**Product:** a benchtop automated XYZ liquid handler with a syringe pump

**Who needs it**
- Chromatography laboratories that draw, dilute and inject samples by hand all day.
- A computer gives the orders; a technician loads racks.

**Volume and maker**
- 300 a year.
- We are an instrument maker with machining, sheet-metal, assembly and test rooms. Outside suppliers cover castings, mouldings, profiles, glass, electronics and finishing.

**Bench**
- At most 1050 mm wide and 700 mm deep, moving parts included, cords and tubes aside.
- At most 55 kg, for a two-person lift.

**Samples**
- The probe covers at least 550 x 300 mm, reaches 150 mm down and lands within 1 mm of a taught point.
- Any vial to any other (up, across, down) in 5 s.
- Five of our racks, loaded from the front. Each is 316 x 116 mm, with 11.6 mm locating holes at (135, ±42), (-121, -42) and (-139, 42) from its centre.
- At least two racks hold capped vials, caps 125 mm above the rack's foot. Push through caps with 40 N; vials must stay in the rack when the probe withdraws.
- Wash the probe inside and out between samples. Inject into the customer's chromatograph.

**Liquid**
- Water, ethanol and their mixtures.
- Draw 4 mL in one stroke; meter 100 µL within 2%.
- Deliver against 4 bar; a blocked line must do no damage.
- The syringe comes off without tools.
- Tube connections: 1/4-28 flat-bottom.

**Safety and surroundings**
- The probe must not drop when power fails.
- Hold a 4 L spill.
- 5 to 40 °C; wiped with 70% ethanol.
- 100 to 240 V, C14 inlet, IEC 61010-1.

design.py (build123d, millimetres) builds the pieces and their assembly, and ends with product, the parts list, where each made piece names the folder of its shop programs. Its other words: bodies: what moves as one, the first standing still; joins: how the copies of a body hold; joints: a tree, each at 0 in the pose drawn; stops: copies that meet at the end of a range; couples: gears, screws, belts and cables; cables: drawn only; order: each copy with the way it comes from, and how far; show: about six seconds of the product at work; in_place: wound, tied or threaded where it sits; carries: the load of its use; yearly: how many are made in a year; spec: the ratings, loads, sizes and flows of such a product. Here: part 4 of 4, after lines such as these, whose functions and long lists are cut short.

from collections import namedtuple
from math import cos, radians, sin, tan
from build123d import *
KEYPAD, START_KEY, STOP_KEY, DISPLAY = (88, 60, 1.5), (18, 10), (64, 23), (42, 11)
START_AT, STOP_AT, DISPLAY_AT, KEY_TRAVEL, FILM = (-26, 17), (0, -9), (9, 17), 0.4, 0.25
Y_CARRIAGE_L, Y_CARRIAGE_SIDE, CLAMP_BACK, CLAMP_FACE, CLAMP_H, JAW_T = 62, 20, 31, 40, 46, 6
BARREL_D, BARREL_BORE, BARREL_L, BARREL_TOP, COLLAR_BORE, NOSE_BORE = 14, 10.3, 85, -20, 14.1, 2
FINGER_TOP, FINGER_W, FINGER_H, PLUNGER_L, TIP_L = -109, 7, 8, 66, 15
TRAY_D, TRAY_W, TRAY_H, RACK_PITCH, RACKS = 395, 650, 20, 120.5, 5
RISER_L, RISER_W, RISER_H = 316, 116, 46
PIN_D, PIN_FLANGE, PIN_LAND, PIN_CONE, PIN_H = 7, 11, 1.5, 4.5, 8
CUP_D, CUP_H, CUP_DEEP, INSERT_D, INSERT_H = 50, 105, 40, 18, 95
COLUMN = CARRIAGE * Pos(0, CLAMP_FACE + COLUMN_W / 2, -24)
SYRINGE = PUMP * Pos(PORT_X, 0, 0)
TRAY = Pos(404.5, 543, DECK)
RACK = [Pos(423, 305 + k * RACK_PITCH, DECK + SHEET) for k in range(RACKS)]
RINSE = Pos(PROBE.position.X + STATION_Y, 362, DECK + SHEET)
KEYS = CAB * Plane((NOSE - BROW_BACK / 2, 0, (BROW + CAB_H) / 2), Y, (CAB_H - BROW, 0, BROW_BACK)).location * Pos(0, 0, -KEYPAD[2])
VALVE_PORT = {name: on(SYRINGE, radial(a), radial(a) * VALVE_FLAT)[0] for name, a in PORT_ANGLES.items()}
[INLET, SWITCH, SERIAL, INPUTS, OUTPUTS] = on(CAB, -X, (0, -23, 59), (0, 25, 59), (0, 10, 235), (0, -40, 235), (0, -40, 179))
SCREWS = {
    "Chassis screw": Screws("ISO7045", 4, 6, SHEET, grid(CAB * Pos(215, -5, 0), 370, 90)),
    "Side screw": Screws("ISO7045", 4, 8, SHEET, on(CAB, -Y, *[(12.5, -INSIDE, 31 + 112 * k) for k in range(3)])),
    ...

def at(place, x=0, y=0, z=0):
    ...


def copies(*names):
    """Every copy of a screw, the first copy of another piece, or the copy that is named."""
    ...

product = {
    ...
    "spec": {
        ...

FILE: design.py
        "acts": [
            {"act": "plug in the cord", "joint": "cord", "from": 20, "to": 0, "grip": "Mains plug-1", "at": at(INLET, 0, 0, 9), "hold": "Base-1",
             "by": ["Mains plug-1"], "curve": [[20, 0], [13, 0], [10, 30], [0, 25]], "source": "worked"},
            {"act": "screw the syringe in", "joint": "syringe", "from": 1800, "to": 0, "grip": "Syringe collar-1", "at": at(SYRINGE, 0, 0, BARREL_TOP - 2), "hold": "Valve body-1",
             "by": [copies("Nose washer", "Valve body")], "curve": [[1800, 20], [60, 25], [0, 200]], "source": "worked"},
            {"act": "tighten the plunger screw", "joint": "thumbscrew", "from": 1080, "to": 0, "grip": "Thumbscrew-1", "at": at(SYRINGE, 0, 0, FINGER_TOP - FINGER_H - 5.5),
             "hold": "Pump slide-1", "by": [copies("Thumbscrew", "Pump slide")], "curve": [[1080, 3], [20, 3], [0, 200]], "source": "worked"},
            {"act": "fitting nut", "joint": "inlet nut", "from": 1800, "to": 0, "grip": "Inlet fitting-1", "at": at(VALVE_PORT["inlet"], 0, 0, 12), "hold": "Valve body-1",
             "by": [copies("Inlet fitting", "Valve body")], "curve": [[1800, 5], [120, 10], [0, 250]], "source": "worked"},
            {"act": "loosen the column clamp with a hex key", "joint": "clamp", "from": 0, "to": 180, "grip": "Jaw screw-1", "at": at(SCREWS["Jaw screw"].places[0], 0, 0, JAW_T + 4),
             "hold": "Z column-1", "by": [copies("Jaw screw", "Clamp jaw")], "curve": [[0, 1200], [40, 100], [180, 10]], "source": "worked"},
            {"act": "raise the column to its height", "joint": "column", "from": -50, "to": 0, "grip": "Z column-1", "at": at(COLUMN, 0, 0, 180), "hold": "Base-1",
             "by": ["its weight"], "curve": [[-50, 20], [0, 20]], "source": "worked"},
            {"act": "lift a riser off its pins", "joint": "right riser", "from": 0, "to": 30, "grip": "Riser-2", "at": at(RACK[1], 0, RISER_W / 2 - 5, RISER_H - 1), "hold": "Tray-1",
             "by": ["its weight"], "curve": [[0, 3], [30, 3]], "source": "worked"},
            {"act": "lift the rinse cup off its post", "joint": "rinse cup", "from": 0, "to": 30, "grip": "Rinse cup-1", "at": at(RINSE, 0, 0, CUP_H - 20), "hold": "Tray-1",
             "by": ["its weight"], "curve": [[0, 4.2], [30, 4.2]], "source": "worked"},
            {"act": "lift the tray off its dowels", "joint": "tray", "from": 0, "to": PIN_LAND, "grip": "Tray-1", "at": at(TRAY, TRAY_D / 2 - 1, 0, TRAY_H - 5), "hold": "Base-1",
             "by": ["its weight"], "curve": [[0, 27], [PIN_LAND, 27]], "source": "worked"},
            *[{"act": "key press", "joint": name, "from": 0, "to": -KEY_TRAVEL, "grip": key, "at": at(KEYS, *where, KEYPAD[2]), "hold": "Base-1", "by": [dome],
               "curve": [[0, 0], [-0.25, 3], [-0.35, 1.8], [-KEY_TRAVEL, 3]], "source": "worked"}
              for name, key, dome, where in (("start", "Start key-1", "Start switch-1", START_AT), ("stop", "Stop key-1", "Stop switch-1", STOP_AT))],
        ],
    },
}
